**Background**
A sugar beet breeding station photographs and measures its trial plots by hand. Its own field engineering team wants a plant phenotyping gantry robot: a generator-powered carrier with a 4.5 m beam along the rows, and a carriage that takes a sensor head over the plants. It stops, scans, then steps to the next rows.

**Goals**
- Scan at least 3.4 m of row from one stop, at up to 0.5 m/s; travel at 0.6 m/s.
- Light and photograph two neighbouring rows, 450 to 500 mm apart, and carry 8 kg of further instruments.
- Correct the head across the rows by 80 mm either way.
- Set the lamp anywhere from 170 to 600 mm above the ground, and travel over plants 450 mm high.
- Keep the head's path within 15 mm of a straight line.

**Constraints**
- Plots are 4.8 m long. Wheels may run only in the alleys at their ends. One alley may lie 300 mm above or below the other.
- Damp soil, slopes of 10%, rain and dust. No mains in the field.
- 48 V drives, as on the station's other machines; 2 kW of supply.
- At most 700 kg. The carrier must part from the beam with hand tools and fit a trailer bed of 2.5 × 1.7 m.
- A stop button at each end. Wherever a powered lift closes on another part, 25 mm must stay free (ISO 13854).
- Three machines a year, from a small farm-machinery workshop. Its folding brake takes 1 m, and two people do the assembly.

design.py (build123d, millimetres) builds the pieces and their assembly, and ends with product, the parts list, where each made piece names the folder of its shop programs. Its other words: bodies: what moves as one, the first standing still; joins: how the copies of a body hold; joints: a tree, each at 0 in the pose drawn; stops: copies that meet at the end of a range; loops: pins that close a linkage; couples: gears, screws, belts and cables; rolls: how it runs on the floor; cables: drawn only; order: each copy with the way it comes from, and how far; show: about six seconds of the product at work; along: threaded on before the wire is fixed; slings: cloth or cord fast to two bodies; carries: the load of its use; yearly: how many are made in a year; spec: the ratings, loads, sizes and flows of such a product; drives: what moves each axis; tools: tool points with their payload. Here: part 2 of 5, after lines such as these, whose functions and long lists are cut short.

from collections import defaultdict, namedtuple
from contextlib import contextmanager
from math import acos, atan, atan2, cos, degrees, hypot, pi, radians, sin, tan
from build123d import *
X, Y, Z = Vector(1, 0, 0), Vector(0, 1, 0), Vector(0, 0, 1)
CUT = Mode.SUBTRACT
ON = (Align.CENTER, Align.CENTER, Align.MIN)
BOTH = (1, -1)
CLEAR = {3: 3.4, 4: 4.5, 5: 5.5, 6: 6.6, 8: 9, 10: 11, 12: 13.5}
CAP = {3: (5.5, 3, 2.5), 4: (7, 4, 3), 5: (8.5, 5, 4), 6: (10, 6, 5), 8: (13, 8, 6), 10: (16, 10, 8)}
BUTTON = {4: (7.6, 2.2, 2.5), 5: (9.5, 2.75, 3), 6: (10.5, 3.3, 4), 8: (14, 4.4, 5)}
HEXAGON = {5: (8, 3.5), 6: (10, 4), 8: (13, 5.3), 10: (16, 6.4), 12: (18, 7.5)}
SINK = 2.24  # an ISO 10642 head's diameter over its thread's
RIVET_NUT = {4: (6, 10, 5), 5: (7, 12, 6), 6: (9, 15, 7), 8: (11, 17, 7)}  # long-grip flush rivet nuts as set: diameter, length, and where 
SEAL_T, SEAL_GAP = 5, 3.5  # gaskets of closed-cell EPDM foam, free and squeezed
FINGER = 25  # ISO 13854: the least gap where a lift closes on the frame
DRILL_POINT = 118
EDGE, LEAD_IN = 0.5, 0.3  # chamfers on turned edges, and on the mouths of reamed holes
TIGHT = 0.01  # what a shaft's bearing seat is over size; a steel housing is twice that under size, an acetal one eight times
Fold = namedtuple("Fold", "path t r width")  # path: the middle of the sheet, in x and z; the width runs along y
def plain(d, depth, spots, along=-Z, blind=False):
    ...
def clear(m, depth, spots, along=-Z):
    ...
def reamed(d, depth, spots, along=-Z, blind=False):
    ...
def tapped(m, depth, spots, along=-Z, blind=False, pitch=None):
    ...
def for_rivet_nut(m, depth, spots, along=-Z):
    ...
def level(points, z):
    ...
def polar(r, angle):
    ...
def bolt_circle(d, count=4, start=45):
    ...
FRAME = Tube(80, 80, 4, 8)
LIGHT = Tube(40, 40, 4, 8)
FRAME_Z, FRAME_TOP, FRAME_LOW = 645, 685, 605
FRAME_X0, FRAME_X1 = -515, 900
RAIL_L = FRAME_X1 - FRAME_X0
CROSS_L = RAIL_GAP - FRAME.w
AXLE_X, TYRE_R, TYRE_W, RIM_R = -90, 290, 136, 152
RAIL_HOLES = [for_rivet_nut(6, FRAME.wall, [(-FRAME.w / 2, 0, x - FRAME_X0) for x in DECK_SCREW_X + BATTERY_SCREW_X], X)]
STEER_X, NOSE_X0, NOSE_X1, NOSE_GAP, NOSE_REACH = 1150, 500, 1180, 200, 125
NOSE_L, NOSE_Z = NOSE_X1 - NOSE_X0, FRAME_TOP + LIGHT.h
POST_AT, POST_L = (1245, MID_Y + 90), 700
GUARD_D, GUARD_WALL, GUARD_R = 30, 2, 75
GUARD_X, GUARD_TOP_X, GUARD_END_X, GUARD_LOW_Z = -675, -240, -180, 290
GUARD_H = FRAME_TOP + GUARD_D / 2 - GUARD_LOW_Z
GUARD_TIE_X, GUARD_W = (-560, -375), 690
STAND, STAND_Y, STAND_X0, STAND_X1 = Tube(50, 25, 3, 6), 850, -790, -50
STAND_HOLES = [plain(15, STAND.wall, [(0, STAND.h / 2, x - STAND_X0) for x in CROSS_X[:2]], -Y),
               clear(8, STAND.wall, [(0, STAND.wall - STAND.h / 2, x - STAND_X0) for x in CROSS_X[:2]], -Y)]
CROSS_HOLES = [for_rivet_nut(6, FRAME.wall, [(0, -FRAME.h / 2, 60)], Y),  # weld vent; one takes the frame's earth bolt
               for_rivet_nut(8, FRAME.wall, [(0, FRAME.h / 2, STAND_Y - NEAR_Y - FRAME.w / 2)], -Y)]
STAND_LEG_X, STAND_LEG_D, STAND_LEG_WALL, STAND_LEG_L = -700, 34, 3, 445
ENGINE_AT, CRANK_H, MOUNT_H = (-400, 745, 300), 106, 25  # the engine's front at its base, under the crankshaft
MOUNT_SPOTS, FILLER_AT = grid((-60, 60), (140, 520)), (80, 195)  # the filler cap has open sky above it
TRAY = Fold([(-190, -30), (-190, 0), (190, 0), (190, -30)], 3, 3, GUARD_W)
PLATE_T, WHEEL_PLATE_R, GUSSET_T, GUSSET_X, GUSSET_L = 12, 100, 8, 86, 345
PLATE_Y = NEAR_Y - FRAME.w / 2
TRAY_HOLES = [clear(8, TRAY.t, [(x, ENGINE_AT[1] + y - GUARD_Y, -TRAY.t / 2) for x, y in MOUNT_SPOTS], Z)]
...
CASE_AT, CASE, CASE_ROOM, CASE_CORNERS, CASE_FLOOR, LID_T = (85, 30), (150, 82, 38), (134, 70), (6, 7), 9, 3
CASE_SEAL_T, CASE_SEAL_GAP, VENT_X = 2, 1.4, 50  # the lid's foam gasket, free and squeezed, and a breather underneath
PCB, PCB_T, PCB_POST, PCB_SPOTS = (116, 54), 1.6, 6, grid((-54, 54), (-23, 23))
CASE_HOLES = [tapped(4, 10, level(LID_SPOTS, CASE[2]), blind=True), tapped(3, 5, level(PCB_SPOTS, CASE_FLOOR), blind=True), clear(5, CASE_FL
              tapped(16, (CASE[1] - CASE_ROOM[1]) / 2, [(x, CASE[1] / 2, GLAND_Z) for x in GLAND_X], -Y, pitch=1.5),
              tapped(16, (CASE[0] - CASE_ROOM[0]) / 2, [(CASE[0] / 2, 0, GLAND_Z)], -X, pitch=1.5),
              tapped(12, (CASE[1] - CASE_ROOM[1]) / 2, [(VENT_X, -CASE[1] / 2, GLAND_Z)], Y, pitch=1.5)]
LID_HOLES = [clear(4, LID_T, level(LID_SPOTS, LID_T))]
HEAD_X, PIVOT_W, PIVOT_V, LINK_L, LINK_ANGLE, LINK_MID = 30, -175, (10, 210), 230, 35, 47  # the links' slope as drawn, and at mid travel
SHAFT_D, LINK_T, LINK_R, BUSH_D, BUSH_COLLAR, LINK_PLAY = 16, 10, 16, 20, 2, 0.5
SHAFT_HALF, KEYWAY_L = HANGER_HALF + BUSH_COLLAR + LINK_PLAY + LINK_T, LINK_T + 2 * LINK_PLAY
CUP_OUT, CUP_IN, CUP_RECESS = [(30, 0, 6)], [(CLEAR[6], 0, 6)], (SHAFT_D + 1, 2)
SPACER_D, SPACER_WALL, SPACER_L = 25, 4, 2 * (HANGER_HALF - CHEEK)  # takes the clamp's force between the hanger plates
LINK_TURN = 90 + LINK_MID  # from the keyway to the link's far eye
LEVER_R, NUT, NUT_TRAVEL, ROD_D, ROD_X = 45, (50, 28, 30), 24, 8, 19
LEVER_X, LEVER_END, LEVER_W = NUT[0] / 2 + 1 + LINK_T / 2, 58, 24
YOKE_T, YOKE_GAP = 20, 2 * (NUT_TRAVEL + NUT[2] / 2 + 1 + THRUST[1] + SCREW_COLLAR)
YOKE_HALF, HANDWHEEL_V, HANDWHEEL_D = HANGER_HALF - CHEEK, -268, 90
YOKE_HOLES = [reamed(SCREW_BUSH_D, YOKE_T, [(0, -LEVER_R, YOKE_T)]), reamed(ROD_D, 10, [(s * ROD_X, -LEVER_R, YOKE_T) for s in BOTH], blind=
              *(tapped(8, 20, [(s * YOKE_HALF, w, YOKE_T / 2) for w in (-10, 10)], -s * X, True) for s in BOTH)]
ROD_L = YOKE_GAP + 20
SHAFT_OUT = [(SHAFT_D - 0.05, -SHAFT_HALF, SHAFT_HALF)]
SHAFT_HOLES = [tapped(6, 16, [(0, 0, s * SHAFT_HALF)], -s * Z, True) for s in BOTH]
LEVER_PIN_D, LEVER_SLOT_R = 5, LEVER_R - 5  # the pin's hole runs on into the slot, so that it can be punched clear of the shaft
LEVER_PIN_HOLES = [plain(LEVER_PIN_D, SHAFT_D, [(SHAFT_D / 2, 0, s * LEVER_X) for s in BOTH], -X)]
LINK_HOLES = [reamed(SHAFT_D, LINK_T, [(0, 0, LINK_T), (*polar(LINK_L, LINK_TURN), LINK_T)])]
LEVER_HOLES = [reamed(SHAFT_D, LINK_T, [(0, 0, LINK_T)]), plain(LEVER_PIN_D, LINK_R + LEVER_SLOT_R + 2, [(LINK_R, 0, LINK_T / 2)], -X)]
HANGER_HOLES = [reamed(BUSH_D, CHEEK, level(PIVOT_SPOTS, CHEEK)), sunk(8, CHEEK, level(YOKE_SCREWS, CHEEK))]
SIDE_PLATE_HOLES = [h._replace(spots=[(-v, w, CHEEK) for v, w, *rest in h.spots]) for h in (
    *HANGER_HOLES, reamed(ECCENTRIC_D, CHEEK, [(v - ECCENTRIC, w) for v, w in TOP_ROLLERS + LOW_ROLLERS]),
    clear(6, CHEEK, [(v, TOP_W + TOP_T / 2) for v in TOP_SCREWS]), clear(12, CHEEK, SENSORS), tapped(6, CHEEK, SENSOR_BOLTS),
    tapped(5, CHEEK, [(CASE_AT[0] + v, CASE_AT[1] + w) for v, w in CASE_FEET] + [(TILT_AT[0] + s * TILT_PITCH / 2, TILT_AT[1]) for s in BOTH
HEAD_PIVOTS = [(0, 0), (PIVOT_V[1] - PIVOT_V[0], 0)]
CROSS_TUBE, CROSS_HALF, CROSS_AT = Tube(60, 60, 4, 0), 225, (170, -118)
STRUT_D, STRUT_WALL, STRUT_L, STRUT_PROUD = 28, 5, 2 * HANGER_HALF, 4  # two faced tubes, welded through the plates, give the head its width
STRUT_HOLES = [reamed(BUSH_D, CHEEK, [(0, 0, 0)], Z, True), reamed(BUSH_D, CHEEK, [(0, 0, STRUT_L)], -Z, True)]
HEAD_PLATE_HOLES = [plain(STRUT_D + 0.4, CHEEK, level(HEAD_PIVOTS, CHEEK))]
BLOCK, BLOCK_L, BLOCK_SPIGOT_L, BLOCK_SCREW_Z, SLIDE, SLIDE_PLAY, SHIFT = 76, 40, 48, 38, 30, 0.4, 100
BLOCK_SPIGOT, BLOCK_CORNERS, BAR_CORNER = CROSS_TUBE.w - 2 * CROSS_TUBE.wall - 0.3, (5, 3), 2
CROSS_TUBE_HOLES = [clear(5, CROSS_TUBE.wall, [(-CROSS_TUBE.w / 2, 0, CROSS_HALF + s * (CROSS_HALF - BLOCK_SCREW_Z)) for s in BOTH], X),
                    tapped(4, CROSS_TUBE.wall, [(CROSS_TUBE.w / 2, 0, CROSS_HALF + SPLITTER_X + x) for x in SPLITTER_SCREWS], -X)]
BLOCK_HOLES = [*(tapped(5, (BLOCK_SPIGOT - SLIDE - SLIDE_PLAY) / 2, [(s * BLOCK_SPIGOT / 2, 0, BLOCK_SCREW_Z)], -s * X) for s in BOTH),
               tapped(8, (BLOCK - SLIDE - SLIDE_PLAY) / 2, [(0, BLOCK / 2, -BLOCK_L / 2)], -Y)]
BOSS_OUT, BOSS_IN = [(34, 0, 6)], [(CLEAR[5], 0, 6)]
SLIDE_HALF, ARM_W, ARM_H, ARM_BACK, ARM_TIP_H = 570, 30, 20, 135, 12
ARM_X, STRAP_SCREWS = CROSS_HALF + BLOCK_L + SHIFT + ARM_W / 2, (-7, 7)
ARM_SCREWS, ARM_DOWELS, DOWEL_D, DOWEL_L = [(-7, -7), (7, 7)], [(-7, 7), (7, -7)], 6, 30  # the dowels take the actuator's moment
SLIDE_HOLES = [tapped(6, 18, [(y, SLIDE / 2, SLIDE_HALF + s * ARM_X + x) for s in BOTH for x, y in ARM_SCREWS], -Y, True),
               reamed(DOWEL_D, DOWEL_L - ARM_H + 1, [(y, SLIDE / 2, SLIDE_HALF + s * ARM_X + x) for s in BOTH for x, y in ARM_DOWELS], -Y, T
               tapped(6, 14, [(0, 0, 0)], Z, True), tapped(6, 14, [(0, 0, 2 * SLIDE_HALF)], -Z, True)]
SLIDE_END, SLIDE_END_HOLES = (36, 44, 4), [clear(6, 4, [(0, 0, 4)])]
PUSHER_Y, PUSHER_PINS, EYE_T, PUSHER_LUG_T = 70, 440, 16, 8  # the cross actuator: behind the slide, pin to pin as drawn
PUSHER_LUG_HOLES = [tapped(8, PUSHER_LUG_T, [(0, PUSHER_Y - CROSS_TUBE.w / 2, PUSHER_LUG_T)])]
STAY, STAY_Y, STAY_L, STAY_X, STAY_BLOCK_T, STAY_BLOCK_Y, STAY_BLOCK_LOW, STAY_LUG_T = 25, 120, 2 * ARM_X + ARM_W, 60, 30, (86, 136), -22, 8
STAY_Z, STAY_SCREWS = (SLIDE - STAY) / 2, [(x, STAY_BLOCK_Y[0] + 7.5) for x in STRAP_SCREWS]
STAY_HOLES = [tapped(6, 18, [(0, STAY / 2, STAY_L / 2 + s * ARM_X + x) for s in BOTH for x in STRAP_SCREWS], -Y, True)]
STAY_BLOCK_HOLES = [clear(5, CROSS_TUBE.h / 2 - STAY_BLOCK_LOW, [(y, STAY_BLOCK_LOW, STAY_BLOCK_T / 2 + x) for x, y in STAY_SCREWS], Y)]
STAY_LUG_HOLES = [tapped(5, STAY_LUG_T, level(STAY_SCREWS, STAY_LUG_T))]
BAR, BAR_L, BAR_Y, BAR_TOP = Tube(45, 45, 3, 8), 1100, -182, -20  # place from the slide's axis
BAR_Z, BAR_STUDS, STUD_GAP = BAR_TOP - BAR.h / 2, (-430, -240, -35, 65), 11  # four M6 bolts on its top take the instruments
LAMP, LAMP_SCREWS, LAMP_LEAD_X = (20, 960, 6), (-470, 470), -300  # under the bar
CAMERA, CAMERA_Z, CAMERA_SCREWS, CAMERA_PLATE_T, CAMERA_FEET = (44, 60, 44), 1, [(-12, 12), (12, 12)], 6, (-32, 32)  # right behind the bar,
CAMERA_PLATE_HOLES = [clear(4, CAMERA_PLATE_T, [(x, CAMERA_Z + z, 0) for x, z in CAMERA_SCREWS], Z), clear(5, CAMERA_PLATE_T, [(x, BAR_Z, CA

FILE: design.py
BAR_HOLES = [for_rivet_nut(5, BAR.wall, [(0, BAR.h / 2, BAR_L / 2 + s * ARM_X + x) for s in BOTH for x in STRAP_SCREWS], -Y),
             for_rivet_nut(6, BAR.wall, [(0, BAR.h / 2, BAR_L / 2 + x) for x in BAR_STUDS], -Y),
             for_rivet_nut(4, BAR.wall, [(0, -BAR.h / 2, BAR_L / 2 + x) for x in LAMP_SCREWS], Y),
             for_rivet_nut(5, BAR.wall, [(BAR.w / 2, 0, BAR_L / 2 + x) for x in CAMERA_FEET], -X)]
STRAP_T, TIE_X = 2, -495
STRAP_FRONT = BAR_Y - (BAR.w + STRAP_T) / 2
STRAP = Fold([(BAR_Y + BAR.w / 2, BAR_TOP + STRAP_T / 2), (STRAP_FRONT, BAR_TOP + STRAP_T / 2), (STRAP_FRONT, BAR_TOP - BAR.h + 4)], STRAP_T, 3, 26)
STRAP_HOLES = [clear(5, STRAP_T, [(BAR_Y, x, BAR_TOP + STRAP_T) for x in STRAP_SCREWS])]
ARM_TOP, ARM_TIP_Z = SLIDE / 2 + ARM_H, BAR_TOP + STRAP_T
ARM_HOLES = [clear(6, ARM_H, [(y, ARM_TOP, ARM_W / 2 + x) for x, y in ARM_SCREWS], -Y), reamed(DOWEL_D, ARM_H, [(y, ARM_TOP, ARM_W / 2 + x) for x, y in ARM_DOWELS], -Y),
             tapped(8, ARM_H, [(PUSHER_Y, SLIDE / 2, ARM_W / 2)], Y), clear(5, ARM_TIP_H, [(BAR_Y, ARM_TIP_Z + ARM_TIP_H, ARM_W / 2 + x) for x in STRAP_SCREWS], -Y),
             clear(6, ARM_H, [(STAY_Y, ARM_TOP, ARM_W / 2 + x) for x in STRAP_SCREWS], -Y)]


# ================================================================ sketches and features that many pieces share
def rounded_corner(before, corner, after, r):
    """Start, middle and end of the arc that rounds a corner."""
    a, b = (Vector(*before[:2]) - corner).normalized(), (Vector(*after[:2]) - corner).normalized()
    half = acos(a.dot(b)) / 2
    return corner + a * r / tan(half), corner + (a + b).normalized() * (r / sin(half) - r), corner + b * r / tan(half)


def outline(points, plane=Plane.XY):
    """A closed shape through (x, y), or (x, y, corner radius)."""
    corners = [rounded_corner(points[k - 1], Vector(*p[:2]), points[(k + 1) % len(points)], p[2]) if len(p) > 2 else [Vector(*p)] for k, p in enumerate(points)]
    with BuildSketch(plane) as shape:
        with BuildLine():
            for last, corner in zip(corners[-1:] + corners, corners):
                if (corner[0] - last[-1]).length > 1e-6:
                    Line(last[-1], corner[0])
                if len(corner) > 1:
                    ThreePointArc(*corner)
        make_face()
    return shape.sketch


def oblong(w, h, r=0, z=0, at=(0, 0)):
    return outline([(at[0] + a * w / 2, at[1] + b * h / 2, r)[:3 if r else 2] for a, b in ((-1, -1), (1, -1), (1, 1), (-1, 1))], Plane.XY.offset(z))


def hexagon(flats, z=0):
    return outline([polar(flats / 2 / cos(pi / 6), 60 * k) for k in range(6)], Plane.XY.offset(z))


def rod(d, z0, z1, at=(0, 0), mode=Mode.ADD):
    with Locations((*at, z0)):
        Cylinder(d / 2, z1 - z0, align=ON, mode=mode)


def block(x0, x1, y0, y1, z0, z1, mode=Mode.ADD):
    with Locations(((x0 + x1) / 2, (y0 + y1) / 2, z0)):
        Box(abs(x1 - x0), abs(y1 - y0), z1 - z0, align=ON, mode=mode)


def peg(d, length, at, along, mode=Mode.ADD):
    with Locations(Plane(at, z_dir=along)):
        Cylinder(d / 2, length, align=ON, mode=mode)


def drilled(h):
    """The drill's diameter, and how deep its full diameter goes."""
    if h.kind == "tap":
        return round((h.d - h.pitch + 0.001) * 10) / 10, h.depth + 3 * h.pitch * h.blind
    if h.kind == "ream":
        return h.d - (0.2 if h.d < 13 else 0.3), h.depth + 0.5 * h.blind
    return CLEAR[h.d] if h.kind == "sunk" else h.d, h.depth


def drill(holes):
    """Drilled, reamed, tapped and countersunk holes; threads stand at their major diameter."""
    for h in holes:
        core, deep = drilled(h)
        r = core / 2 if h.kind == "sunk" else h.d / 2
        wall = [(0, 0), (SINK * h.d / 2, 0), (r, r - SINK * h.d / 2)] if h.kind == "sunk" else [(0, 0), (r, 0)]
        if h.kind == "ream":
            wall = [(0, 0), (r + LEAD_IN, 0), (r, -LEAD_IN)]
        wall.append((r, -h.depth))
        if h.blind and deep > h.depth:
            wall += [(core / 2, -h.depth), (core / 2, -deep)]
        wall.append((0, -deep - h.blind * core / 2 / tan(radians(DRILL_POINT / 2))))
        tool = Solid.revolve(outline(wall, Plane.XZ).face(), 360, Axis.Z)
        with Locations(*(Plane(spot, z_dir=-h.along) for spot in h.spots)):
            add(tool, mode=CUT)


def contour(steps, inside=False):
    """(diameter, z) along a stepped shaft or bore given as (diameter, from, to), with its sharp edges chamfered."""
    points, way = [], 1 if inside else -1
    for k, (d, z0, z1) in enumerate(steps):
        sharp = [not 0 <= n < len(steps) or way * (steps[n][0] - d) > 2 * EDGE for n in (k - 1, k + 1)]
        points += [(d + way * 2 * EDGE, z0), (d, z0 + EDGE)] if sharp[0] else [(d, z0)]
        points += [(d, z1 - EDGE), (d + way * 2 * EDGE, z1)] if sharp[1] else [(d, z1)]
    return points


def half_section(outside, inside=()):
    bore = contour(inside, True) if inside else [(0, outside[0][1]), (0, outside[-1][2])]
    return outline([(d / 2, z) for d, z in contour(outside) + bore[::-1]], Plane.XZ)


def sheet_section(fold):
    """The section of a folded sheet, on the plane of its +y edge."""
    path, sides = [Vector(*p) for p in fold.path], []
    ways = [(b - a).normalized() for a, b in zip(path, path[1:])]
    for s in BOTH:
        left = [Vector(-w.Y, w.X) * s * fold.t / 2 for w in ways]
        side = [tuple(path[0] + left[0])[:2]]
        for k in range(1, len(ways)):
            outer = s * ways[k - 1].cross(ways[k]).Z < 0
            side.append((*tuple(path[k] + left[k - 1] + left[k])[:2], fold.r + fold.t * outer))
        sides.append(side + [tuple(path[-1] + left[-1])[:2]])
    return outline(sides[0] + sides[1][::-1], Plane.XZ.offset(-fold.width / 2))


def t_slot(at, out, size=SLOT):
    """The points of a T-slot in a face that looks along out, for an anticlockwise outline."""
    mouth, lip, wide, wall, floor = size
    half = [(mouth / 2, 0), (mouth / 2, lip), (wide / 2, lip), (wide / 2, wall), (mouth / 2, floor)]
    return [(at[0] - out[1] * a - out[0] * d, at[1] + out[0] * a - out[1] * d) for a, d in [(-a, d) for a, d in half] + half[::-1]]


def involute(teeth):
    """A 20 degree spur gear's outline, with a tooth on +x."""
    pitch = MODULE * teeth / 2
    base, tip, root = pitch * cos(radians(20)), pitch + MODULE, pitch - 1.25 * MODULE
    unroll = lambda r: tan(acos(base / r)) - acos(base / r)
    half = lambda r: degrees((pi * MODULE - BACKLASH) / 4 / pitch + unroll(pitch) - unroll(max(r, base)))
    start = max(base, root)
    with BuildSketch(Plane.XY.offset(-ROLLER_W)) as gear:
        with BuildLine():
            for k in range(teeth):
                a = 360 * k / teeth
                for s in BOTH:
                    Spline(*(polar(r, a + s * half(r)) for r in (start + (tip - start) * f for f in (0, 0.1, 0.3, 0.6, 1))))
                    if root < base:
                        Line(polar(root, a + s * half(root)), polar(base, a + s * half(base)))
                ThreePointArc(polar(tip, a - half(tip)), polar(tip, a), polar(tip, a + half(tip)))
                ThreePointArc(polar(root, a + half(root)), polar(root, a + 180 / teeth), polar(root, a + 360 / teeth - half(root)))
        make_face()
    return gear.sketch


def box_tube(tube, length, holes=()):
    with BuildPart() as p:
        extrude(oblong(tube.w, tube.h, tube.r), length)
        extrude(oblong(tube.w - 2 * tube.wall, tube.h - 2 * tube.wall, max(tube.r - tube.wall, 0)), length, mode=CUT)
        drill(holes)
    return p.part


def round_tube(d, wall, length, holes=()):
    with BuildPart() as p:
        rod(d, 0, length)
        rod(d - 2 * wall, 0, length, mode=CUT)
        drill(holes)
    return p.part


def plate(shape, t, holes=()):
    with BuildPart() as p:
        extrude(shape, t, dir=Z)
        drill(holes)
    return p.part


def folded(fold, holes=()):
    with BuildPart() as p:
        extrude(sheet_section(fold), fold.width, dir=-Y)
        drill(holes)
    return p.part


def turned(outside, inside=(), holes=()):
    with BuildPart() as p:
        revolve(half_section(outside, inside), Axis.Z)
        drill(holes)
    return p.part


# ================================================================ carrier
def make_frame_rail():
    return box_tube(FRAME, RAIL_L, RAIL_HOLES)


def make_cross_member():
    return box_tube(FRAME, CROSS_L, CROSS_HOLES)


def make_deck_bearer():
    return box_tube(BEARER, FRAME_X1 - BEARER_X0, BEARER_HOLES)


def make_nose_tube():
    return box_tube(LIGHT, NOSE_L)


def make_beacon_post():
    return box_tube(LIGHT, POST_L)


def make_nose_plate():
    half = (NOSE_GAP + LIGHT.w) / 2
    return plate(outline([(-WHEEL_PLATE_R, -half, 8), (NOSE_REACH, -half, 8), (NOSE_REACH, -40, 40), (NOSE_X1 - STEER_X + 10, half, 15), (-WHEEL_PLATE_R, half, 8)]), PLATE_T, NOSE_PLATE_HOLES)


def make_wheel_plate():
    r, top = WHEEL_PLATE_R, FRAME_LOW - TYRE_R
    return plate(outline([(-r, -r, 60), (r, -r, 60), (r, top), (-r, top)]), PLATE_T, HUB_SEAT_HOLES)


def make_gusset():
    deep = FRAME.w - PLATE_T - FRAME.r
    return plate(outline([(0, 0), (0, -GUSSET_L), (20, -GUSSET_L, 5), (deep, -200, 40), (deep, 0)]), GUSSET_T)


def make_leg_stub():
    return box_tube(FRAME, STUB_L)


def make_guard_hoop():
    with BuildPart() as p:
        with BuildLine() as path:
            FilletPolyline((GUARD_TOP_X - GUARD_X, GUARD_H), (0, GUARD_H), (0, 0), (GUARD_END_X - GUARD_X, 0), radius=GUARD_R)
        with BuildSketch(Plane((GUARD_TOP_X - GUARD_X, GUARD_H, 0), z_dir=-X)):
            Circle(GUARD_D / 2)
            Circle(GUARD_D / 2 - GUARD_WALL, mode=CUT)
        sweep(path=path.line)
    return p.part


def make_guard_tie():
    return round_tube(GUARD_D, GUARD_WALL, GUARD_W)


def make_stand_bar():
    return box_tube(STAND, STAND_X1 - STAND_X0, STAND_HOLES)


def make_stand_leg():
    return round_tube(STAND_LEG_D, STAND_LEG_WALL, STAND_LEG_L)


def make_engine_tray():
    return folded(TRAY, TRAY_HOLES)


def make_hub_housing():
    return turned(HOUSING_OUT, HOUSING_IN, HOUSING_HOLES)


def make_hub_axle():
    with BuildPart() as p:
        revolve(half_section(AXLE_OUT), Axis.Z)
        with BuildSketch(Plane.YZ.offset(STUB_D / 2 - AXLE_KEY_DEPTH)):
            with Locations((0, AXLE_KEY_Z)):
                SlotOverall(AXLE_KEY[2], AXLE_KEY[0], rotation=90)
        extrude(amount=AXLE_KEY[1], mode=CUT)
        drill(AXLE_HOLES)
    return p.part


def make_hub_spacer():
    return turned(HUB_SPACER_OUT, HUB_SPACER_IN)


def make_fork_crown():
    half = FORK_GAP / 2 + FORK_T
    return plate(outline([(CROWN_X0, -half, 5), (CROWN_X1, -half, 5), (CROWN_X1, half, 5), (CROWN_X0, half, 5)]), CROWN_T, CROWN_HOLES)


def make_fork_cheek():
    band = FORK_H - FORK_BAND
    return plate(outline([(-FORK_R, -FORK_R, 30), (FORK_R, -FORK_R, 30), (CROWN_X1 - 5, band), (CROWN_X1 - 5, FORK_H), (CROWN_X0 + 5, FORK_H), (CROWN_X0 + 5, band, 15), (-FORK_R, band, 20)]), FORK_T, FORK_HOLES)


def make_castor_axle():
    return turned(CASTOR_AXLE_OUT, holes=CASTOR_AXLE_HOLES)


def make_castor_spacer():
    return turned(CASTOR_SPACER_OUT, CASTOR_SPACER_IN)


def make_deck():
    return folded(DECK, DECK_HOLES)


def make_battery_box():
    return folded(BATTERY_BOX, BATTERY_BOX_HOLES)


def make_battery_box_end():
    half = BOX_D / 2 - BOX_T
    return plate(outline([(-half, BOX_T, 3), (half, BOX_T, 3), (half, BOX_H), (-half, BOX_H)]), BOX_T)


def make_battery_lid():
    return folded(BATTERY_LID, BATTERY_LID_HOLES)


def make_lid_seal():
    return plate(oblong(BOX_L, LID_SEAL_W), SEAL_T)


def make_wall_gasket():
    """It lies under the edges of shell and skirt, and passes round the outside of the posts."""
    w, d = CAB_W / 2, CAB_D / 2
    corner = [(w - WALL_SEAL_IN, d - CAB_POST), (w, d - CAB_POST), (w, d), (w - CAB_POST, d), (w - CAB_POST, d - WALL_SEAL_IN)]
    half = corner + [(-x, y) for x, y in corner[::-1]]
    with BuildPart() as p:
        extrude(oblong(CAB_W + 2 * WALL_SEAL_OUT, CAB_D + 2 * WALL_SEAL_OUT, 4), SEAL_T)
        extrude(outline(half + [(-x, -y) for x, y in half]), SEAL_T, dir=Z, mode=CUT)
    return p.part


def make_cabinet_shell():
    return folded(SHELL, SHELL_HOLES)


def make_cabinet_roof():
    return folded(ROOF, ROOF_HOLES)


def doorway(more=0, z=0):
    """The skirt's opening, from the middle of its height."""
    return oblong(DOORWAY_W + 2 * more, DOORWAY_Z[1] - DOORWAY_Z[0] + 2 * more, 10 + more, z, (0, (sum(DOORWAY_Z) - CAB_H) / 2))


def make_cabinet_skirt():
    with BuildPart() as p:
        extrude(sheet_section(SKIRT), SKIRT.width, dir=-Y)
        extrude(doorway(z=-SEAL_GAP), -PANEL_T, mode=CUT)
        drill(SKIRT_HOLES)
    return p.part


def make_skirt_strip():
    return plate(oblong(*STRIP, 2), CASE_SEAL_T)


def make_door_gasket():
    with BuildPart() as p:
        extrude(doorway(DOOR_SEAL_W), SEAL_T)
        extrude(doorway(), SEAL_T, mode=CUT)
    return p.part


def door_outline(rim=0, head=0):
    return oblong(DOOR_W - 2 * rim, DOOR_Z1 - DOOR_Z0 - rim - head, 20, at=(0, (DOOR_Z0 + rim + DOOR_Z1 - head) / 2))


def make_door_frame():
    with BuildPart() as p:
        extrude(door_outline(), PANEL_T)
        extrude(door_outline(DOOR_RIM, DOOR_HEAD), PANEL_T, mode=CUT)
        drill(DOOR_HOLES)
    return p.part


def make_door_window():
    return plate(door_outline(), WINDOW_T, WINDOW_HOLES)


def make_mounting_plate():
    return folded(MOUNTING, MOUNTING_HOLES)


# ================================================================ lifts, brackets and beam
def make_mast():
    return box_tube(MAST, MAST_L, MAST_HOLES)


def make_mast_foot():
    return plate(oblong(*MAST_FOOT[:2], 10), MAST_FOOT[2])


def make_mast_head():
    low = HEAD_BOLTS[0] - 18
    return plate(outline([(-MAST.w / 2, low, 6), (MAST.w / 2, low, 6), (52, -28, 10), (LIFT_X + LUG_R, -LUG_R + 2, 14), (LIFT_X + LUG_R, LUG_R - 2, 14), (MAST.w / 2, 36), (-MAST.w / 2, 36, 6)]), LUG_T, MAST_HEAD_HOLES)


def make_mast_spacer():  # keeps the head's bolts from crushing the tube
    return turned(MAST_SPACER_OUT, MAST_SPACER_IN)


def make_sleeve():
    return box_tube(SLEEVE, SLEEVE_L, SLEEVE_HOLES)


def make_slide_pad():
    with BuildPart() as p:
        extrude(oblong(*PAD[:2], 4), PAD[2])
        for x in PAD_BOLTS:
            rod(DIMPLE[0], PAD[2] - DIMPLE[1], PAD[2], (x, 0), CUT)
    return p.part


def make_yaw_post():
    return box_tube(MAST, YAW_POST_L)


def make_yaw_arm():
    return box_tube(FRAME, YAW_ARM_L)


def make_yaw_sleeve():
    return box_tube(SLEEVE, YAW_SLEEVE_L, YAW_SLEEVE_HOLES)


def sleeve_cheek(toe, tail, holes=()):
    """It lies on the sleeve's side, with a window for the pad's bolts, and reaches down in front of the frame."""
    low, high, heel, back = BOOM_Z - TOE[1], BOOM_Z + TOE[1], PLATE_Y - FINGER, MAST_Y + SLEEVE.w / 2
    with BuildPart() as p:
        extrude(outline([(toe[0], low, *toe[1:]), (heel - 30, low, 20), (heel, low + 45, 20), (heel, SLEEVE_Z, 6), (back, SLEEVE_Z, 10), *tail, (back, SLEEVE_CHEEK_TOP, 10),
                         (heel + 5, SLEEVE_CHEEK_TOP, 20), (heel - 45, high, 10), (toe[0], high, *toe[1:])]), SLEEVE_CHEEK_T, dir=Z)
        extrude(oblong(*PAD_WINDOW, 8, at=(MAST_Y, SLEEVE_Z + PAD_LEVELS[0])), SLEEVE_CHEEK_T, mode=CUT)
        drill(holes)
    return p.part


def make_pivot_cheek():
    lap = MAST_Y + SLEEVE.w / 2 + 65
    return sleeve_cheek((BOOM_Y - TOE[0], TOE_R), [(lap, YAW_Z - 30, 10), (lap, YAW_Z + 30, 10)], [plain(PIVOT_TUBE_D + 0.4, SLEEVE_CHEEK_T, [(BOOM_Y, BOOM_Z, SLEEVE_CHEEK_T)])])


def make_leg_cheek():
    return sleeve_cheek((BACK_FACE,), [])


def make_pivot_tube():
    return turned(PIVOT_TUBE_OUT, PIVOT_TUBE_IN)


def make_boom_lug():
    nose = PLATE_Y - FINGER
    return plate(outline([(BACK_FACE, BOOM_Z - 55), (nose, BOOM_Z - 32, 30), (nose, BOOM_Z + 32, 30), (BACK_FACE, BOOM_Z + 55)]), BOOM_LUG_T, BOOM_LUG_HOLES)


def make_boom_pin():
    return turned(BOOM_PIN_OUT, holes=BOOM_PIN_HOLES)


def make_lift_lug():
    root = SLEEVE.w / 2 + SLEEVE_CHEEK_T
    return plate(outline([(root, -LUG_R), (LIFT_X + LUG_R, -LUG_R, 14), (LIFT_X + LUG_R, LUG_R, 14), (root, LUG_R)]), LUG_T, LUG_HOLES)


def make_lug_block():
    return plate(oblong(*LUG_BLOCK[:2]), LUG_BLOCK[2])


def end_outline():
    return outline([(BRACKET_X0, BRACKET_LOW - 8, 5), (-45, END_LOW, 10), (BRACKET_X1, END_LOW, 5), (BRACKET_X1, END_TOP, 5), (10, END_TOP, 5), (-15, 752, 10), (BRACKET_X0, 752, 8)])


def make_end_plate():
    return plate(end_outline(), END_T, END_PLATE_HOLES)


def make_bracket_back():
    return plate(outline([(BRACKET_WIDE_X, BRACKET_LOW, 2), (BRACKET_X1, BRACKET_LOW, 2), (BRACKET_X1, BRACKET_TOP, 5), (BRACKET_WIDE_X, BRACKET_TOP, 5)]), BACK_T)


def bracket_flare(length):
    inner = BRACKET_X1 - CHEEK_T
    return outline([(BRACKET_X0, 0), (inner, 0), (inner, length), (BRACKET_WIDE_X, length)])


def make_bracket_slope():
    return plate(bracket_flare(SLOPE_L), SLOPE_T)


def make_bracket_floor():
    return plate(bracket_flare(BRACKET_L), SLOPE_T, [plain(20, SLOPE_T, [(0, 100, SLOPE_T)])])


def make_low_cheek():
    return plate(outline([(0, BRACKET_LOW + SLOPE_T), (BRACKET_L, BRACKET_LOW + SLOPE_T), (BRACKET_L, SLOPE_Z1), (0, SLOPE_Z0)]), CHEEK_T)


def make_high_cheek():
    return plate(outline([(BRACKET_Y, BRACKET_LOW), (BACK_Y, BRACKET_LOW), (BACK_Y, BRACKET_TOP - 5), (BRACKET_Y, BRACKET_TOP - 25)]), CHEEK_T, HIGH_CHEEK_HOLES)

def make_beam():
    return box_tube(GIRDER, BEAM_L, BEAM_HOLES)


def make_beam_flange():
    return plate(end_outline(), FLANGE_T, FLANGE_HOLES)


def make_rack_bed():
    return plate(oblong(*BED), BED_L, BED_HOLES)


def make_limit_flag():
    return plate(oblong(*FLAG[:2], 3), FLAG[2], FLAG_HOLES)


def make_trough_angle():
    w, h, t = ANGLE
    return plate(outline([(0, 0), (w, 0), (w, t), (t, t), (t, h), (0, h)], Plane.XY.offset(-ANGLE_L / 2)), ANGLE_L, ANGLE_HOLES)


def make_trough():
    w, h, t = TROUGH
    return plate(outline([(-w / 2, 0), (w / 2, 0), (w / 2, h), (w / 2 - t, h), (w / 2 - t, t), (t - w / 2, t), (t - w / 2, h), (-w / 2, h)]), TROUGH_Y0 - TROUGH_Y1, TROUGH_HOLES)


def make_guide_post():
    return turned(GUIDE_POST_OUT, GUIDE_POST_IN)


def make_long_guide():
    return round_tube(GUIDE_D, GUIDE_WALL, LONG_GUIDE_L, LONG_GUIDE_HOLES)


def make_short_guide():
    return round_tube(GUIDE_D, GUIDE_WALL, SHORT_GUIDE_L, SHORT_GUIDE_HOLES)


def make_guide_spigot():
    return turned(SPIGOT_OUT, holes=SPIGOT_HOLES)


# ================================================================ carriage
def make_side_plate():
    low = PIVOT_W - 22
    return plate(outline([(-262, low, 20), (65, low, 10), (85, -145, 12), (175, -145, 12), (255, -95, 12), (255, 60, 20), (-262, 60, 20)]), CHEEK, SIDE_PLATE_HOLES)


def make_top_plate():
    ear = [(EAR_X[0], TOP_HALF, 8), (EAR_X[0], EAR_HALF, 3), (EAR_X[1], EAR_HALF, 3), (EAR_X[1], TOP_HALF, 8)]
    with BuildPart() as p:
        extrude(outline([(TOP_X0, -TOP_HALF), *((x, -v, r) for x, v, r in ear), (TOP_X1, -TOP_HALF), (TOP_X1, TOP_HALF), *ear[::-1], (TOP_X0, TOP_HALF)]), TOP_T)
        extrude(oblong(*GEAR_SLOT, 8, at=(RACK_X, GEAR_V)), TOP_T, mode=CUT)
        drill(TOP_PLATE_HOLES)
    return p.part


def make_outrigger_plate():
    return plate(oblong(500, 64, 8, at=(0, 24)), CHEEK, OUTRIGGER_HOLES)


def make_gear_bracket():
    return plate(outline([(-160, DECK_W), (-40, DECK_W), (-40, 140, 15), (-98, 140, 30), (-160, 85, 25)]), CHEEK, GEAR_BRACKET_HOLES)


def make_motor_plate():
    return plate(outline([(-125, DECK_W), (BACK_V, DECK_W), (BACK_V, 165), (0, 184, 10), (-92, 184, 20), (-125, 100, 20)]), CHEEK, MOTOR_PLATE_HOLES)


def make_drive_gusset():
    return plate(outline([(-62, DECK_W), (62, DECK_W), (62, 165, 4), (-14, 165, 4), (-62, 117, 4)]), CHEEK, BACK_PLATE_HOLES)


def make_chain_shelf():
    return folded(SHELF, SHELF_HOLES)


def make_rail_roller():
    return turned(ROLLER_OUT, ROLLER_IN)


def make_plain_roller():
    return turned(PLAIN_ROLLER_OUT, ROLLER_IN)


def make_roller_pin():
    return turned(PIN_OUT, holes=PIN_HOLES)


def make_race_spacer():
    return turned(RACE_SPACER_OUT, RACE_SPACER_IN)


def make_eccentric():
    with BuildPart() as p:
        extrude(hexagon(ECCENTRIC_AF), ECCENTRIC_HEAD)
        d, start, shoulder = ECCENTRIC_OUT[0]
        revolve(outline([(0, start), (d / 2 - EDGE, start), (d / 2, start + EDGE), (d / 2, shoulder), (0, shoulder)], Plane.XZ), Axis.Z)
        drill(ECCENTRIC_HOLES)
    return p.part


def make_gear_wheel():
    with BuildPart() as p:
        revolve(half_section(GEAR_OUT, GEAR_IN), Axis.Z)
        extrude(involute(GEAR_TEETH), 2 * ROLLER_W, dir=Z, mode=Mode.INTERSECT)
    return p.part


def make_pinion():
    with BuildPart() as p:
        revolve(half_section(PINION_OUT, PINION_IN), Axis.Z)
        extrude(involute(PINION_TEETH), 2 * ROLLER_W, dir=Z, mode=Mode.INTERSECT)
        block(0, PINION_IN[0][0] / 2 + HUB_KEYWAY, -SMALL_KEY / 2, SMALL_KEY / 2, -GEAR_FACE, GEAR_FACE, CUT)
    return p.part


def make_sensor_plate():
    return plate(oblong(*SENSOR_PLATE, 6, at=SENSOR_PLATE_AT), SENSOR_PLATE_T, SENSOR_PLATE_HOLES)


def make_board_case():
    with BuildPart() as p:
        extrude(oblong(*CASE[:2], CASE_CORNERS[0]), CASE[2])
        extrude(oblong(*CASE_ROOM, CASE_CORNERS[1], CASE_FLOOR), CASE[2], mode=CUT)
        drill(CASE_HOLES)
    return p.part


def make_case_gasket():
    with BuildPart() as p:
        extrude(oblong(*CASE[:2], CASE_CORNERS[0]), CASE_SEAL_T)
        extrude(oblong(*CASE_ROOM, CASE_CORNERS[1]), CASE_SEAL_T, mode=CUT)
        drill(LID_HOLES)
    return p.part


def make_case_lid():
    return plate(oblong(*CASE[:2], CASE_CORNERS[0]), LID_T, LID_HOLES)


def make_head_board():
    return plate(oblong(*PCB), PCB_T, [plain(3.2, PCB_T, level(PCB_SPOTS, PCB_T))])


# ================================================================ links and head
def make_hanger_plate():
    return plate(oblong(304, 44, 12, at=(80, PIVOT_W)), CHEEK, HANGER_HOLES)


def make_yoke():
    half = [(36, -LEVER_R - 15, 8), (52, -20, 10), (YOKE_HALF, -20), (YOKE_HALF, 19)]
    return plate(outline(half + [(-p[0], *p[1:]) for p in half[::-1]]), YOKE_T, YOKE_HOLES)


def make_nut_rod():
    return turned([(ROD_D - 0.01, 0, ROD_L)])


def make_tie_shaft():
    return turned(SHAFT_OUT, holes=SHAFT_HOLES)


def keyed_shaft(holes):
    with BuildPart() as p:
        revolve(half_section(SHAFT_OUT), Axis.Z)
        with BuildSketch(Plane.YZ.offset(SHAFT_D / 2 - SHAFT_KEYWAY)):
            with Locations((0, SHAFT_HALF), (0, -SHAFT_HALF)):
                SlotCenterToCenter(2 * KEYWAY_L, SMALL_KEY, rotation=90)
        extrude(amount=SMALL_KEY, mode=CUT)
        drill(holes)
    return p.part


def make_lever_shaft():
    return keyed_shaft(SHAFT_HOLES + LEVER_PIN_HOLES)


def make_rocker_shaft():
    return keyed_shaft(SHAFT_HOLES)


def make_rocker_spacer():
    return round_tube(SPACER_D, SPACER_WALL, SPACER_L)


def make_clamp_cup():
    with BuildPart() as p:
        revolve(half_section(CUP_OUT, CUP_IN), Axis.Z)
        rod(CUP_RECESS[0], 0, CUP_RECESS[1], mode=CUT)
    return p.part


def make_link():
    with BuildPart() as p:
        with BuildSketch():
            with Locations(polar(LINK_L / 2, LINK_TURN)):
                SlotCenterToCenter(LINK_L, 2 * LINK_R, rotation=LINK_TURN)
        extrude(amount=LINK_T)
        drill(LINK_HOLES)
        block(0, SHAFT_D / 2 + HUB_KEYWAY, -SMALL_KEY / 2, SMALL_KEY / 2, 0, LINK_T, CUT)
    return p.part


def make_fork_lever():
    prong, slot = LEVER_W / 2, ROD_D / 2 + 0.15
    half = [(LINK_R, LINK_R, 12), (-LINK_R, LINK_R, 10), (-36, prong), (-LEVER_END, prong, 3), (-LEVER_END, slot, 1), (-LEVER_SLOT_R, slot, 3)]
    return plate(outline(half + [(q[0], -q[1], *q[2:]) for q in half[::-1]]), LINK_T, LEVER_HOLES)


def make_head_plate():
    (y, z), rear, rim = CROSS_AT, HEAD_PIVOTS[1][0], 24
    with BuildPart() as p:
        extrude(outline([(-rim, rim, 18), (-rim, -rim, 18), (y - 45, -70, 25), (y - 45, z - 45, 10), (y + 45, z - 45, 10), (rear + rim, -rim, 20), (rear + rim, rim, 18)]), CHEEK, dir=Z)
        extrude(oblong(CROSS_TUBE.w + 0.4, CROSS_TUBE.h + 0.4, at=CROSS_AT), CHEEK, mode=CUT)
        drill(HEAD_PLATE_HOLES)
    return p.part


def make_head_strut():
    return round_tube(STRUT_D, STRUT_WALL, STRUT_L, STRUT_HOLES)


def make_cross_tube():
    return box_tube(CROSS_TUBE, 2 * CROSS_HALF, CROSS_TUBE_HOLES)


def make_guide_block():
    with BuildPart() as p:
        extrude(oblong(BLOCK, BLOCK, BLOCK_CORNERS[0]), -BLOCK_L)
        extrude(oblong(BLOCK_SPIGOT, BLOCK_SPIGOT, BLOCK_CORNERS[1]), BLOCK_SPIGOT_L)
        block(-(SLIDE + SLIDE_PLAY) / 2, (SLIDE + SLIDE_PLAY) / 2, -(SLIDE + SLIDE_PLAY) / 2, (SLIDE + SLIDE_PLAY) / 2, -BLOCK_L, BLOCK_SPIGOT_L, CUT)
        drill(BLOCK_HOLES)
    return p.part


def make_boss_washer():
    return turned(BOSS_OUT, BOSS_IN)


def make_cross_slide():
    return plate(oblong(SLIDE, SLIDE, BAR_CORNER), 2 * SLIDE_HALF, SLIDE_HOLES)


def make_slide_end():
    return plate(oblong(*SLIDE_END[:2], 4, at=(0, -4)), SLIDE_END[2], SLIDE_END_HOLES)


def make_bar_arm():
    """It lies across the slide, and slopes down onto the bar's strap."""
    low, tip, tip_top = SLIDE / 2, BAR_Y - 12, ARM_TIP_Z + ARM_TIP_H
    return plate(outline([(ARM_BACK, low, 3), (ARM_BACK, ARM_TOP, 3), (-60, ARM_TOP, 40), (BAR_Y + 16, tip_top, 20), (tip, tip_top, 3), (tip, ARM_TIP_Z, 1),
                          (BAR_Y + 32, ARM_TIP_Z, 20), (-55, low, 30)]), ARM_W, ARM_HOLES)


def make_pusher_lug():
    reach = PUSHER_Y - CROSS_TUBE.w / 2 + 12
    return plate(outline([(-28, 0), (28, 0), (12, reach, 8), (-12, reach, 8)]), PUSHER_LUG_T, PUSHER_LUG_HOLES)


def make_stay_bar():
    return plate(oblong(STAY, STAY, BAR_CORNER), STAY_L, STAY_HOLES)


def make_stay_lug():
    return plate(outline([(-25, -20, 5), (25, -20, 5), (25, STAY_BLOCK_Y[1], 5), (-25, STAY_BLOCK_Y[1], 5)]), STAY_LUG_T, STAY_LUG_HOLES)


def make_stay_block():
    (near, far), top, throat = STAY_BLOCK_Y, CROSS_TUBE.h / 2, STAY_Y - STAY / 2 - 6.5
    under, over = (STAY_Z + s * (STAY + SLIDE_PLAY) / 2 for s in (-1, 1))
    return plate(outline([(near, STAY_BLOCK_LOW, 2), (far, STAY_BLOCK_LOW, 2), (far, under, 2), (throat, under, 6.5), (throat, over, 6.5), (far, over, 2), (far, top), (near, top)]), STAY_BLOCK_T, STAY_BLOCK_HOLES)


def make_camera_plate():
    foot, neck = CAMERA_FEET[1] + 10, CAMERA[0] / 2
    half = [(foot, BAR_Z - 14, 4), (foot, BAR_Z + 14, 4), (neck, BAR_Z + 14, 4), (neck, CAMERA_Z + 23, 4)]
    return plate(outline(half + [(-q[0], *q[1:]) for q in half[::-1]]), CAMERA_PLATE_T, CAMERA_PLATE_HOLES)


def make_bar_strap():
    return folded(STRAP, STRAP_HOLES)


def make_light_bar():
    return box_tube(BAR, BAR_L, BAR_HOLES)


# ================================================================ bought: fasteners and bearings
def shank(m, length):
    revolve(outline([(0, 0), (m / 2, 0), (m / 2, 0.5 - length), (m / 2 - 0.5, -length), (0, -length)], Plane.XZ), Axis.Z)


def make_cap_screw(m, length):
    d, h, key = CAP[m]
    with BuildPart() as p:
        revolve(outline([(0, 0), (d / 2, 0), (d / 2, h, 0.1 * m), (0, h)], Plane.XZ), Axis.Z)
        shank(m, length)
        extrude(hexagon(key, h), -0.55 * h, mode=CUT)
    return p.part


def make_button_screw(m, length):
    d, h, key = BUTTON[m]
    with BuildPart() as p:
        revolve(outline([(0, 0), (d / 2, 0), (d / 2, 0.2 * h), (0.36 * d, h, 0.3 * m), (0, h)], Plane.XZ), Axis.Z)
        shank(m, length)
        extrude(hexagon(key, h), -0.6 * h, mode=CUT)
    return p.part


def make_countersunk_screw(m, length):
    with BuildPart() as p:
        revolve(outline([(0, 0), (SINK * m / 2, 0), (0, -SINK * m / 2)], Plane.XZ), Axis.Z)
        shank(m, length)
        extrude(hexagon(BUTTON[m][2]), -0.4 * m, mode=CUT)
    return p.part


def hexagon_body(flats, h):
    extrude(hexagon(flats), h)
    revolve(outline([(flats / 2, h), (flats, h - 0.3 * flats), (flats, h)], Plane.XZ), Axis.Z, mode=CUT)


def make_hexagon_bolt(m, length):
    with BuildPart() as p:
        hexagon_body(*HEXAGON[m])
        shank(m, length)
    return p.part


def make_nut(m, h, collar=0):
    with BuildPart() as p:
        hexagon_body(HEXAGON[m][0], h)
        if collar:
            rod(0.9 * HEXAGON[m][0], h, h + collar)
        rod(m, 0, h + collar, mode=CUT)
    return p.part


def make_rivet_nut(m):  # drawn without the bulge that setting raises behind the wall
    d, length, neck = RIVET_NUT[m]
    with BuildPart() as p:
        rod(d, -length, 0)
        rod(m, -length, 0, mode=CUT)
        rod(m + 0.4, -neck, 0, mode=CUT)
    return p.part


def make_spring_pin():  # drawn as it sits; free, it is 5.5 across
    with BuildPart() as p:
        rod(LEVER_PIN_D + 4 * TIGHT, 0, 2 * LINK_R)
        rod(LEVER_PIN_D - 2, 0, 2 * LINK_R, mode=CUT)
        block(0, LEVER_PIN_D, -0.2, 0.2, 0, 2 * LINK_R, CUT)
    return p.part


def make_ring(bore, d, h):
    return round_tube(d, (d - bore) / 2, h)


def make_race(bore, d, h, z=0):
    return turned([(d, z, z + h)], [(bore, z, z + h)])


def make_flanged_bush(bore, d, length, flange_d, flange_t):
    with BuildPart() as p:
        rod(flange_d, 0, flange_t)
        rod(d + 4 * TIGHT, flange_t - length, 0)
        rod(bore, flange_t - length, flange_t, mode=CUT)
    return p.part


def make_round_key(w, h, length):
    with BuildPart() as p:
        with BuildSketch(Plane.YZ):
            SlotOverall(length, w, rotation=90)
        extrude(amount=h)
    return p.part


def make_square_key(length):
    with BuildPart() as p:
        block(0, SMALL_KEY, -SMALL_KEY / 2, SMALL_KEY / 2, -length / 2, length / 2)
    return p.part


def make_shaft_nut():
    d, h = SHAFT_NUT
    with BuildPart() as p:
        revolve(half_section([(d, 0, h)], [(JOURNAL_D, 0, h)]), Axis.Z)
        with PolarLocations(d / 2, 4):
            Box(5, 5, h, align=ON, mode=CUT)
    return p.part


def make_slot_nut(slot, m, spots=(0,)):
    mouth, lip, wide, wall, floor = slot
    half = [(mouth / 2 - 0.2, -1), (mouth / 2 - 0.2, -lip), (wide / 2 - 0.5, -lip), (wide / 2 - 0.5, 0.2 - wall), (mouth / 2 - 0.2, 0.5 - floor)]
    with BuildPart() as p:
        extrude(outline(half + [(-x, z) for x, z in half[::-1]], Plane.XZ), max(spots) + 10, both=True)
        drill([plain(m, floor, [(0, y, 0) for y in spots])])
    return p.part


def make_rail():  # the small voids in its corners are left out
    section = [(RAIL_X0, 0, 3), *t_slot((RAIL_X, 0), (0, -1)), (RAIL_X1, 0, 3), *(q for z in SIDE_SLOTS for q in t_slot((RAIL_X1, z), (1, 0))), (RAIL_X1, RAIL_H, 3),
               *t_slot((RAIL_X, RAIL_H), (0, 1)), (RAIL_X0, RAIL_H, 3), *(q for z in SIDE_SLOTS[::-1] for q in t_slot((RAIL_X0, z), (-1, 0)))]
    length = BEAM_L - 2 * RAIL_SHORT
    with BuildPart() as p:
        extrude(outline(section), length, dir=Z)
        extrude(oblong(RAIL_W - 7, 18, 2, at=(RAIL_X, RAIL_H / 2)), length, mode=CUT)
        for z in SIDE_SLOTS:
            rod(10, 0, length, (RAIL_X, z), CUT)
    return p.part


def make_cabinet_post():
    half, section = CAB_POST / 2, []
    for a, b in ((0, -1), (1, 0), (0, 1), (-1, 0)):
        section += t_slot((a * half, b * half), (a, b), CAB_SLOT) + [((a - b) * half, (a + b) * half, 4)]
    return plate(outline(section), CAB_H, [plain(CAB_CORE, CAB_H, [(0, 0, CAB_H)]), plain(8, CAB_THREAD_L, [(0, 0, CAB_H)]), plain(8, CAB_THREAD_L, [(0, 0, 0)], Z)])


def make_hole_plug():
    with BuildPart() as p:
        rod(ACCESS_D + 3, 0, 1.5)
        rod(ACCESS_D + 4 * TIGHT, -8, 0)
        rod(ACCESS_D - 3, -8, 0, mode=CUT)
    return p.part


def make_tube_cap(tube):
    with BuildPart() as p:
        extrude(oblong(tube.w, tube.h, tube.r), 4)
        inner = (tube.w - 2 * tube.wall, tube.h - 2 * tube.wall)
        extrude(oblong(*inner, tube.r - tube.wall), -15)
        extrude(oblong(inner[0] - 4, inner[1] - 4, 2), -15, mode=CUT)
    return p.part


def make_round_plug(d, h, bore):
    """Soft, and a little wider than the tube's bore."""
    with BuildPart() as p:
        revolve(outline([(0, h), (d / 2, h, 2), (d / 2, 0), (bore / 2 + 0.3, 0), (bore / 2 + 0.3, -12), (bore / 2 - 1, -15), (0, -15)], Plane.XZ), Axis.Z)
    return p.part


def make_grommet(hole, wall, bore):
    with BuildPart() as p:
        revolve(half_section([(1.12 * hole, -wall - 2, -wall), (hole, -wall, 0), (hole + 6, 0, 2)], [(bore, -wall - 2, 2)]), Axis.Z)
    return p.part


def make_gland(m, flats, d, h, bore):
    with BuildPart() as p:
        extrude(hexagon(flats), 3.5)
        rod(m, -8, 5.5)
        revolve(outline([(0, 5.5), (d / 2, 5.5), (d / 2, h, 4), (0, h)], Plane.XZ), Axis.Z)
        rod(bore, -8, h, mode=CUT)
    return p.part


def make_case_vent():
    with BuildPart() as p:
        extrude(hexagon(17), 3)
        rod(12, -8, 3)
        rod(15, 3, 7)
        rod(6, -8, 4, mode=CUT)
    return p.part


def make_cable_entry():  # its rubber inserts, which seal and grip each cable, are left out
    with BuildPart() as p:
        extrude(hexagon(60), 8)
        revolve(outline([(0, -ENTRY_THREAD_L), (ENTRY_D / 2, -ENTRY_THREAD_L), (ENTRY_D / 2, 8), (29, 8), (29, 20, 4), (0, 20)], Plane.XZ), Axis.Z)
        rod(43, -ENTRY_THREAD_L, 20, mode=CUT)
    return p.part


def make_entry_nut():
    return plate(hexagon(60), ENTRY_NUT_H, [plain(ENTRY_D, ENTRY_NUT_H, [(0, 0, ENTRY_NUT_H)])])


def make_board_post():
    with BuildPart() as p:
        extrude(hexagon(5.5), PCB_POST)
        rod(3, -4, 0)
        rod(3, 1, PCB_POST, mode=CUT)
    return p.part


# ================================================================ bought: wheels and their drives
def tyre_section(r, w, rim, shoulder):
    half = [(rim, 0.33 * w), (rim + 14, 0.33 * w), (rim + 45, w / 2, 60), (r - 4, w / 2, shoulder), (r, 0.12 * w, 200)]
    inner = [(r - 16, 0.4 * w, shoulder - 10), (rim + 48, 0.4 * w, 40), (rim + 14, 0.24 * w), (rim, 0.24 * w)]
    return outline(half + [(p[0], -p[1], *p[2:]) for p in half[::-1]] + [(p[0], -p[1], *p[2:]) for p in inner[::-1]] + inner, Plane.XZ)


def make_lug_tyre():
    with BuildPart() as p:
        for s in BOTH:
            bar = outline([(a, s * b) for a, b in ((-11, -8), (11, -8), (57, 70), (29, 70))], Plane.YZ.offset(TYRE_R - 52))
            lug = Solid.extrude(bar.face(), X * 60)
            with PolarLocations(0, LUGS, start_angle=(1 - s) * 90 / LUGS):
                add(lug)
        half = [(TYRE_R - 60, TYRE_W / 2 - 2), (TYRE_R - 6, TYRE_W / 2 - 2, 14), (TYRE_R, 20, 100)]
        revolve(outline(half + [(q[0], -q[1], *q[2:]) for q in half[::-1]], Plane.XZ), Axis.Z, mode=Mode.INTERSECT)
        revolve(outline([(0, -TYRE_W * 0.43), (TYRE_R - 30, -TYRE_W * 0.43, 30), (TYRE_R - 30, TYRE_W * 0.43, 30), (0, TYRE_W * 0.43)], Plane.XZ), Axis.Z, mode=CUT)
        revolve(tyre_section(TYRE_R - 20, TYRE_W, RIM_R, 38), Axis.Z)
    return p.part


def make_ribbed_tyre():
    with BuildPart() as p:
        revolve(tyre_section(CASTOR_R, CASTOR_W, CASTOR_RIM_R, 42), Axis.Z)
        for z in (-30, -10, 10, 30):
            revolve(outline([(CASTOR_R - 7, z - 2), (CASTOR_R + 2, z - 3), (CASTOR_R + 2, z + 3), (CASTOR_R - 7, z + 2)], Plane.XZ), Axis.Z, mode=CUT)
    return p.part


def rim_section(r, w):
    seat = 0.33 * w
    half = [(r - 16, 12), (r, 22), (r, seat), (r + 13, seat), (r + 13, seat + 8), (r + 9, seat + 8), (r + 8, seat + 3), (r - 3, seat + 3), (r - 3, 24), (r - 19, 14)]
    return outline(half + [(a, -b) for a, b in half[::-1]], Plane.XZ)


def make_drive_rim():
    face = -WHEEL_CENTRE
    with BuildPart() as p:
        revolve(rim_section(RIM_R, TYRE_W), Axis.Z)
        dish = [(WHEEL_PILOT / 2, face), (72, face, 10), (92, 30, 12), (112, 30, 12), (RIM_R - 18, 0)]
        revolve(outline(dish + [(q[0] + (k > 2) * 1 - (k in (1, 2)) * 3, q[1] + DISC_T + (k == 4) * 3, *q[2:]) for k, q in enumerate(dish)][::-1], Plane.XZ), Axis.Z)
        drill([clear(12, DISC_T, level(WHEEL_BOLTS, face + DISC_T)), plain(16, 12, level(bolt_circle(204, 8, 22.5), 38))])
    return p.part


def make_castor_rim():
    half, seat = CASTOR_HUB / 2, B6205[2] - TIGHT
    with BuildPart() as p:
        revolve(rim_section(CASTOR_RIM_R, CASTOR_W), Axis.Z)
        rod(2 * CASTOR_RIM_R - 35, -2.5, 2.5)
        rod(62, -half, half)
        revolve(outline([(0, -half), *((d / 2, z) for d, z in contour([(seat, -half, -CASTOR_SHOULDER), (46, -CASTOR_SHOULDER, CASTOR_SHOULDER), (seat, CASTOR_SHOULDER, half)], True)), (0, half)], Plane.XZ), Axis.Z, mode=CUT)
    return p.part

def make_wheel_gearbox():
    back = -PLATE_T - GEARBOX_FLANGE_T
    with BuildPart() as p:
        revolve(half_section([(92, GEARBOX_END, -118), (96, -118, back), (HUB_FLANGE_D, back, -PLATE_T), (HUB_SEAT - 0.06, -PLATE_T, -7)]), Axis.Z)
        rod(45.1, -72, -7, mode=CUT)
        rod(56.2, -72, -61.9, mode=CUT)
        drill([clear(10, GEARBOX_FLANGE_T, level(HUB_BOLTS, back), Z)])
    return p.part


def make_gearbox_output():
    with BuildPart() as p:
        rod(45, -71.9, -9)
        rod(56, -71.9, -62)
        rod(STUB_D, -62, -9, mode=CUT)
        block(0, STUB_D / 2 + 3.3, -AXLE_KEY[0] / 2, AXLE_KEY[0] / 2, -62, -9, CUT)
    return p.part


def make_wheel_motor():
    with BuildPart() as p:
        revolve(half_section([(76, MOTOR_END, -285), (86, -285, GEARBOX_END)]), Axis.Z)
        with Locations((0, 0, -275)), PolarLocations(43, 20, start_angle=9):
            Box(6, 4, 110, align=ON, mode=CUT)
        peg(22, 25, MOTOR_SOCKET, -Y)  # power, brake and Hall socket
    return p.part


def make_lift_case():
    with BuildPart() as p:
        peg(34, LIFT_EYE, (0, -LIFT_EYE / 2, 0), Y)
        block(-15, 15, -LIFT_EYE / 2, LIFT_EYE / 2, 0, 26)
        extrude(oblong(62, 128, 28, 26, (0, 33)), 64)
        peg(16, SOCKET_L + 2, (0, -29, 58), -Y)  # its socket
        rod(52, 90, 590)
        rod(60, 90, 250, (0, 66))
        rod(40, 120, 560, mode=CUT)
        rod(30.2, 560, 590, mode=CUT)
        peg(12.2, 60, (0, -30, 0), Y, CUT)
    return p.part


def make_lift_rod():
    with BuildPart() as p:
        rod(39.8, 120 + LIFT, 560)
        rod(30, 560, LIFT_PINS - 25)
        block(-13, 13, -LIFT_EYE / 2, LIFT_EYE / 2, LIFT_PINS - 25, LIFT_PINS)
        peg(26.5, LIFT_EYE, (0, -LIFT_EYE / 2, LIFT_PINS), Y)
        peg(12.2, 60, (0, -30, LIFT_PINS), Y, CUT)
    return p.part


# ================================================================ bought: generator set, with its origin on the base under the recoil starter
def along_crank(shape, y0, y1):
    extrude(Plane.XZ.offset(-y0) * shape, y1 - y0, dir=Y)


def make_engine():
    with BuildPart() as p:
        block(-85, 85, 110, 250, 0, 22)
        along_crank(outline([(-80, 22), (85, 22), (95, 190, 50), (-80, 190, 20)]), 100, 260)
        with Locations(Plane((-60, 180, CRANK_H + 20), z_dir=(-cos(radians(25)), 0, sin(radians(25))), x_dir=Y)):
            Box(80, 76, 150, align=ON)
            with Locations(*((0, 0, z) for z in range(45, 125, 11))):
                Box(116, 104, 4, align=ON)
        block(-40, 90, 110, 200, 185, 218)
        drill([plain(8, 14, level(MOUNT_SPOTS[::2], 0), Z)])
    return p.part


def make_fan_cover():
    with BuildPart() as p:
        along_crank(outline([(-100, 8, 20), (80, 8, 45), (80, 205, 45), (-115, 205, 15), (-115, 140, 10)]), 35, 100)
        with Locations(Plane((0, 35, CRANK_H), z_dir=-Y)):
            Cone(88, 72, 35, align=ON)
        with Locations(Plane((0, 0, CRANK_H), z_dir=Y)), PolarLocations(55, 18):
            Box(30, 8, 10, align=ON, mode=CUT)
        peg(12, 30, (-70, 22, 140), (-1, 0, 0.4))
        peg(18, 70, (-100, 22, 118), Z)  # starter grip
    return p.part


def make_fuel_tank():
    with BuildPart() as p:
        extrude(oblong(195, 215, 30, 218, (22, 135)), 34, taper=-12)
        extrude(oblong(216, 236, 38, 252, (22, 135)), 4)
        extrude(oblong(208, 228, 36, 256, (22, 135)), 32, taper=16)
        rod(56, 288, 300, FILLER_AT)
    return p.part


def make_air_cleaner():
    with BuildPart() as p:
        extrude(oblong(88, 95, 16, 190, (-160, 58)), 105, taper=2)
        extrude(oblong(62, 70, 12, 128, (-150, 62)), 62)
        block(-120, -100, 0, 110, 120, 207, CUT)
        block(-125, -115, 45, 90, 145, 190)
    return p.part


def make_muffler():
    with BuildPart() as p:
        extrude(oblong(100, 120, 18, 190, (-150, 320)), 100)
        peg(28, 32, (-150, 238, 200), Y)
        peg(20, 20, (-195, 340, 260), -X)
    return p.part


def make_alternator():
    with BuildPart() as p:
        peg(150, 50, (0, 260, CRANK_H), Y)
        peg(180, 260, (0, 310, CRANK_H), Y)
        block(-85, 85, 490, 550, 0, 40)
        block(-60, 60, 400, 540, 170, 245)  # terminal box
        drill([plain(8, 14, level(MOUNT_SPOTS[1::2], 0), Z)])
    return p.part


def make_engine_mount():
    with BuildPart() as p:
        rod(40, 0, MOUNT_H)
        rod(8, MOUNT_H, MOUNT_H + 10)
        rod(8, 0, 11, mode=CUT)
    return p.part


# ================================================================ bought: electrics
def make_battery():
    with BuildPart() as p:
        extrude(oblong(*BATTERY[:2], 8), BATTERY[2])
        for at in BATTERY_POLES:
            rod(16, BATTERY[2], BATTERY[2] + 12, at)
        block(-12, 12, -70, 70, BATTERY[2], BATTERY[2] + 42)  # carrying handle
        block(-12, 12, -55, 55, BATTERY[2], BATTERY[2] + 30, CUT)
        drill([plain(6, 12, level(BATTERY_FEET, 0), Z)])
    return p.part


def make_unit(name):
    """A drive or supply in its finned case, with a plug strip low on its front, and two ears that are screwed on from the door's side."""
    w, h, d = UNITS[name][0]
    with BuildPart() as p:
        extrude(oblong(w, h, 3), d)
        with Locations((0, h / 2, d / 2)), GridLocations(10, 0, int(w / 10) - 1, 1):
            Box(4, 10, 0.7 * d, mode=CUT)
        block(-0.35 * w, 0.35 * w, 10 - h / 2, 26 - h / 2, d, d + 10)
        extrude(oblong(w - 10, h + 2 * UNIT_EAR, 4), UNIT_EAR_T)
        drill([clear(5, UNIT_EAR_T, [(0, s * (h + UNIT_EAR) / 2, UNIT_EAR_T) for s in BOTH])])
    return p.part


def make_din_rail():  # EN 60715, 35 x 7.5
    with BuildPart() as p:
        half = [(13.5, 0), (13.5, 6.5), (17.5, 6.5), (17.5, 7.5), (12.5, 7.5), (12.5, 1)]
        extrude(outline(half + [(-a, b) for a, b in half[::-1]], Plane.YZ), DIN_L / 2, both=True)
        drill([clear(5, 1, [(x, 0, 1) for x in DIN_SCREWS])])
    return p.part
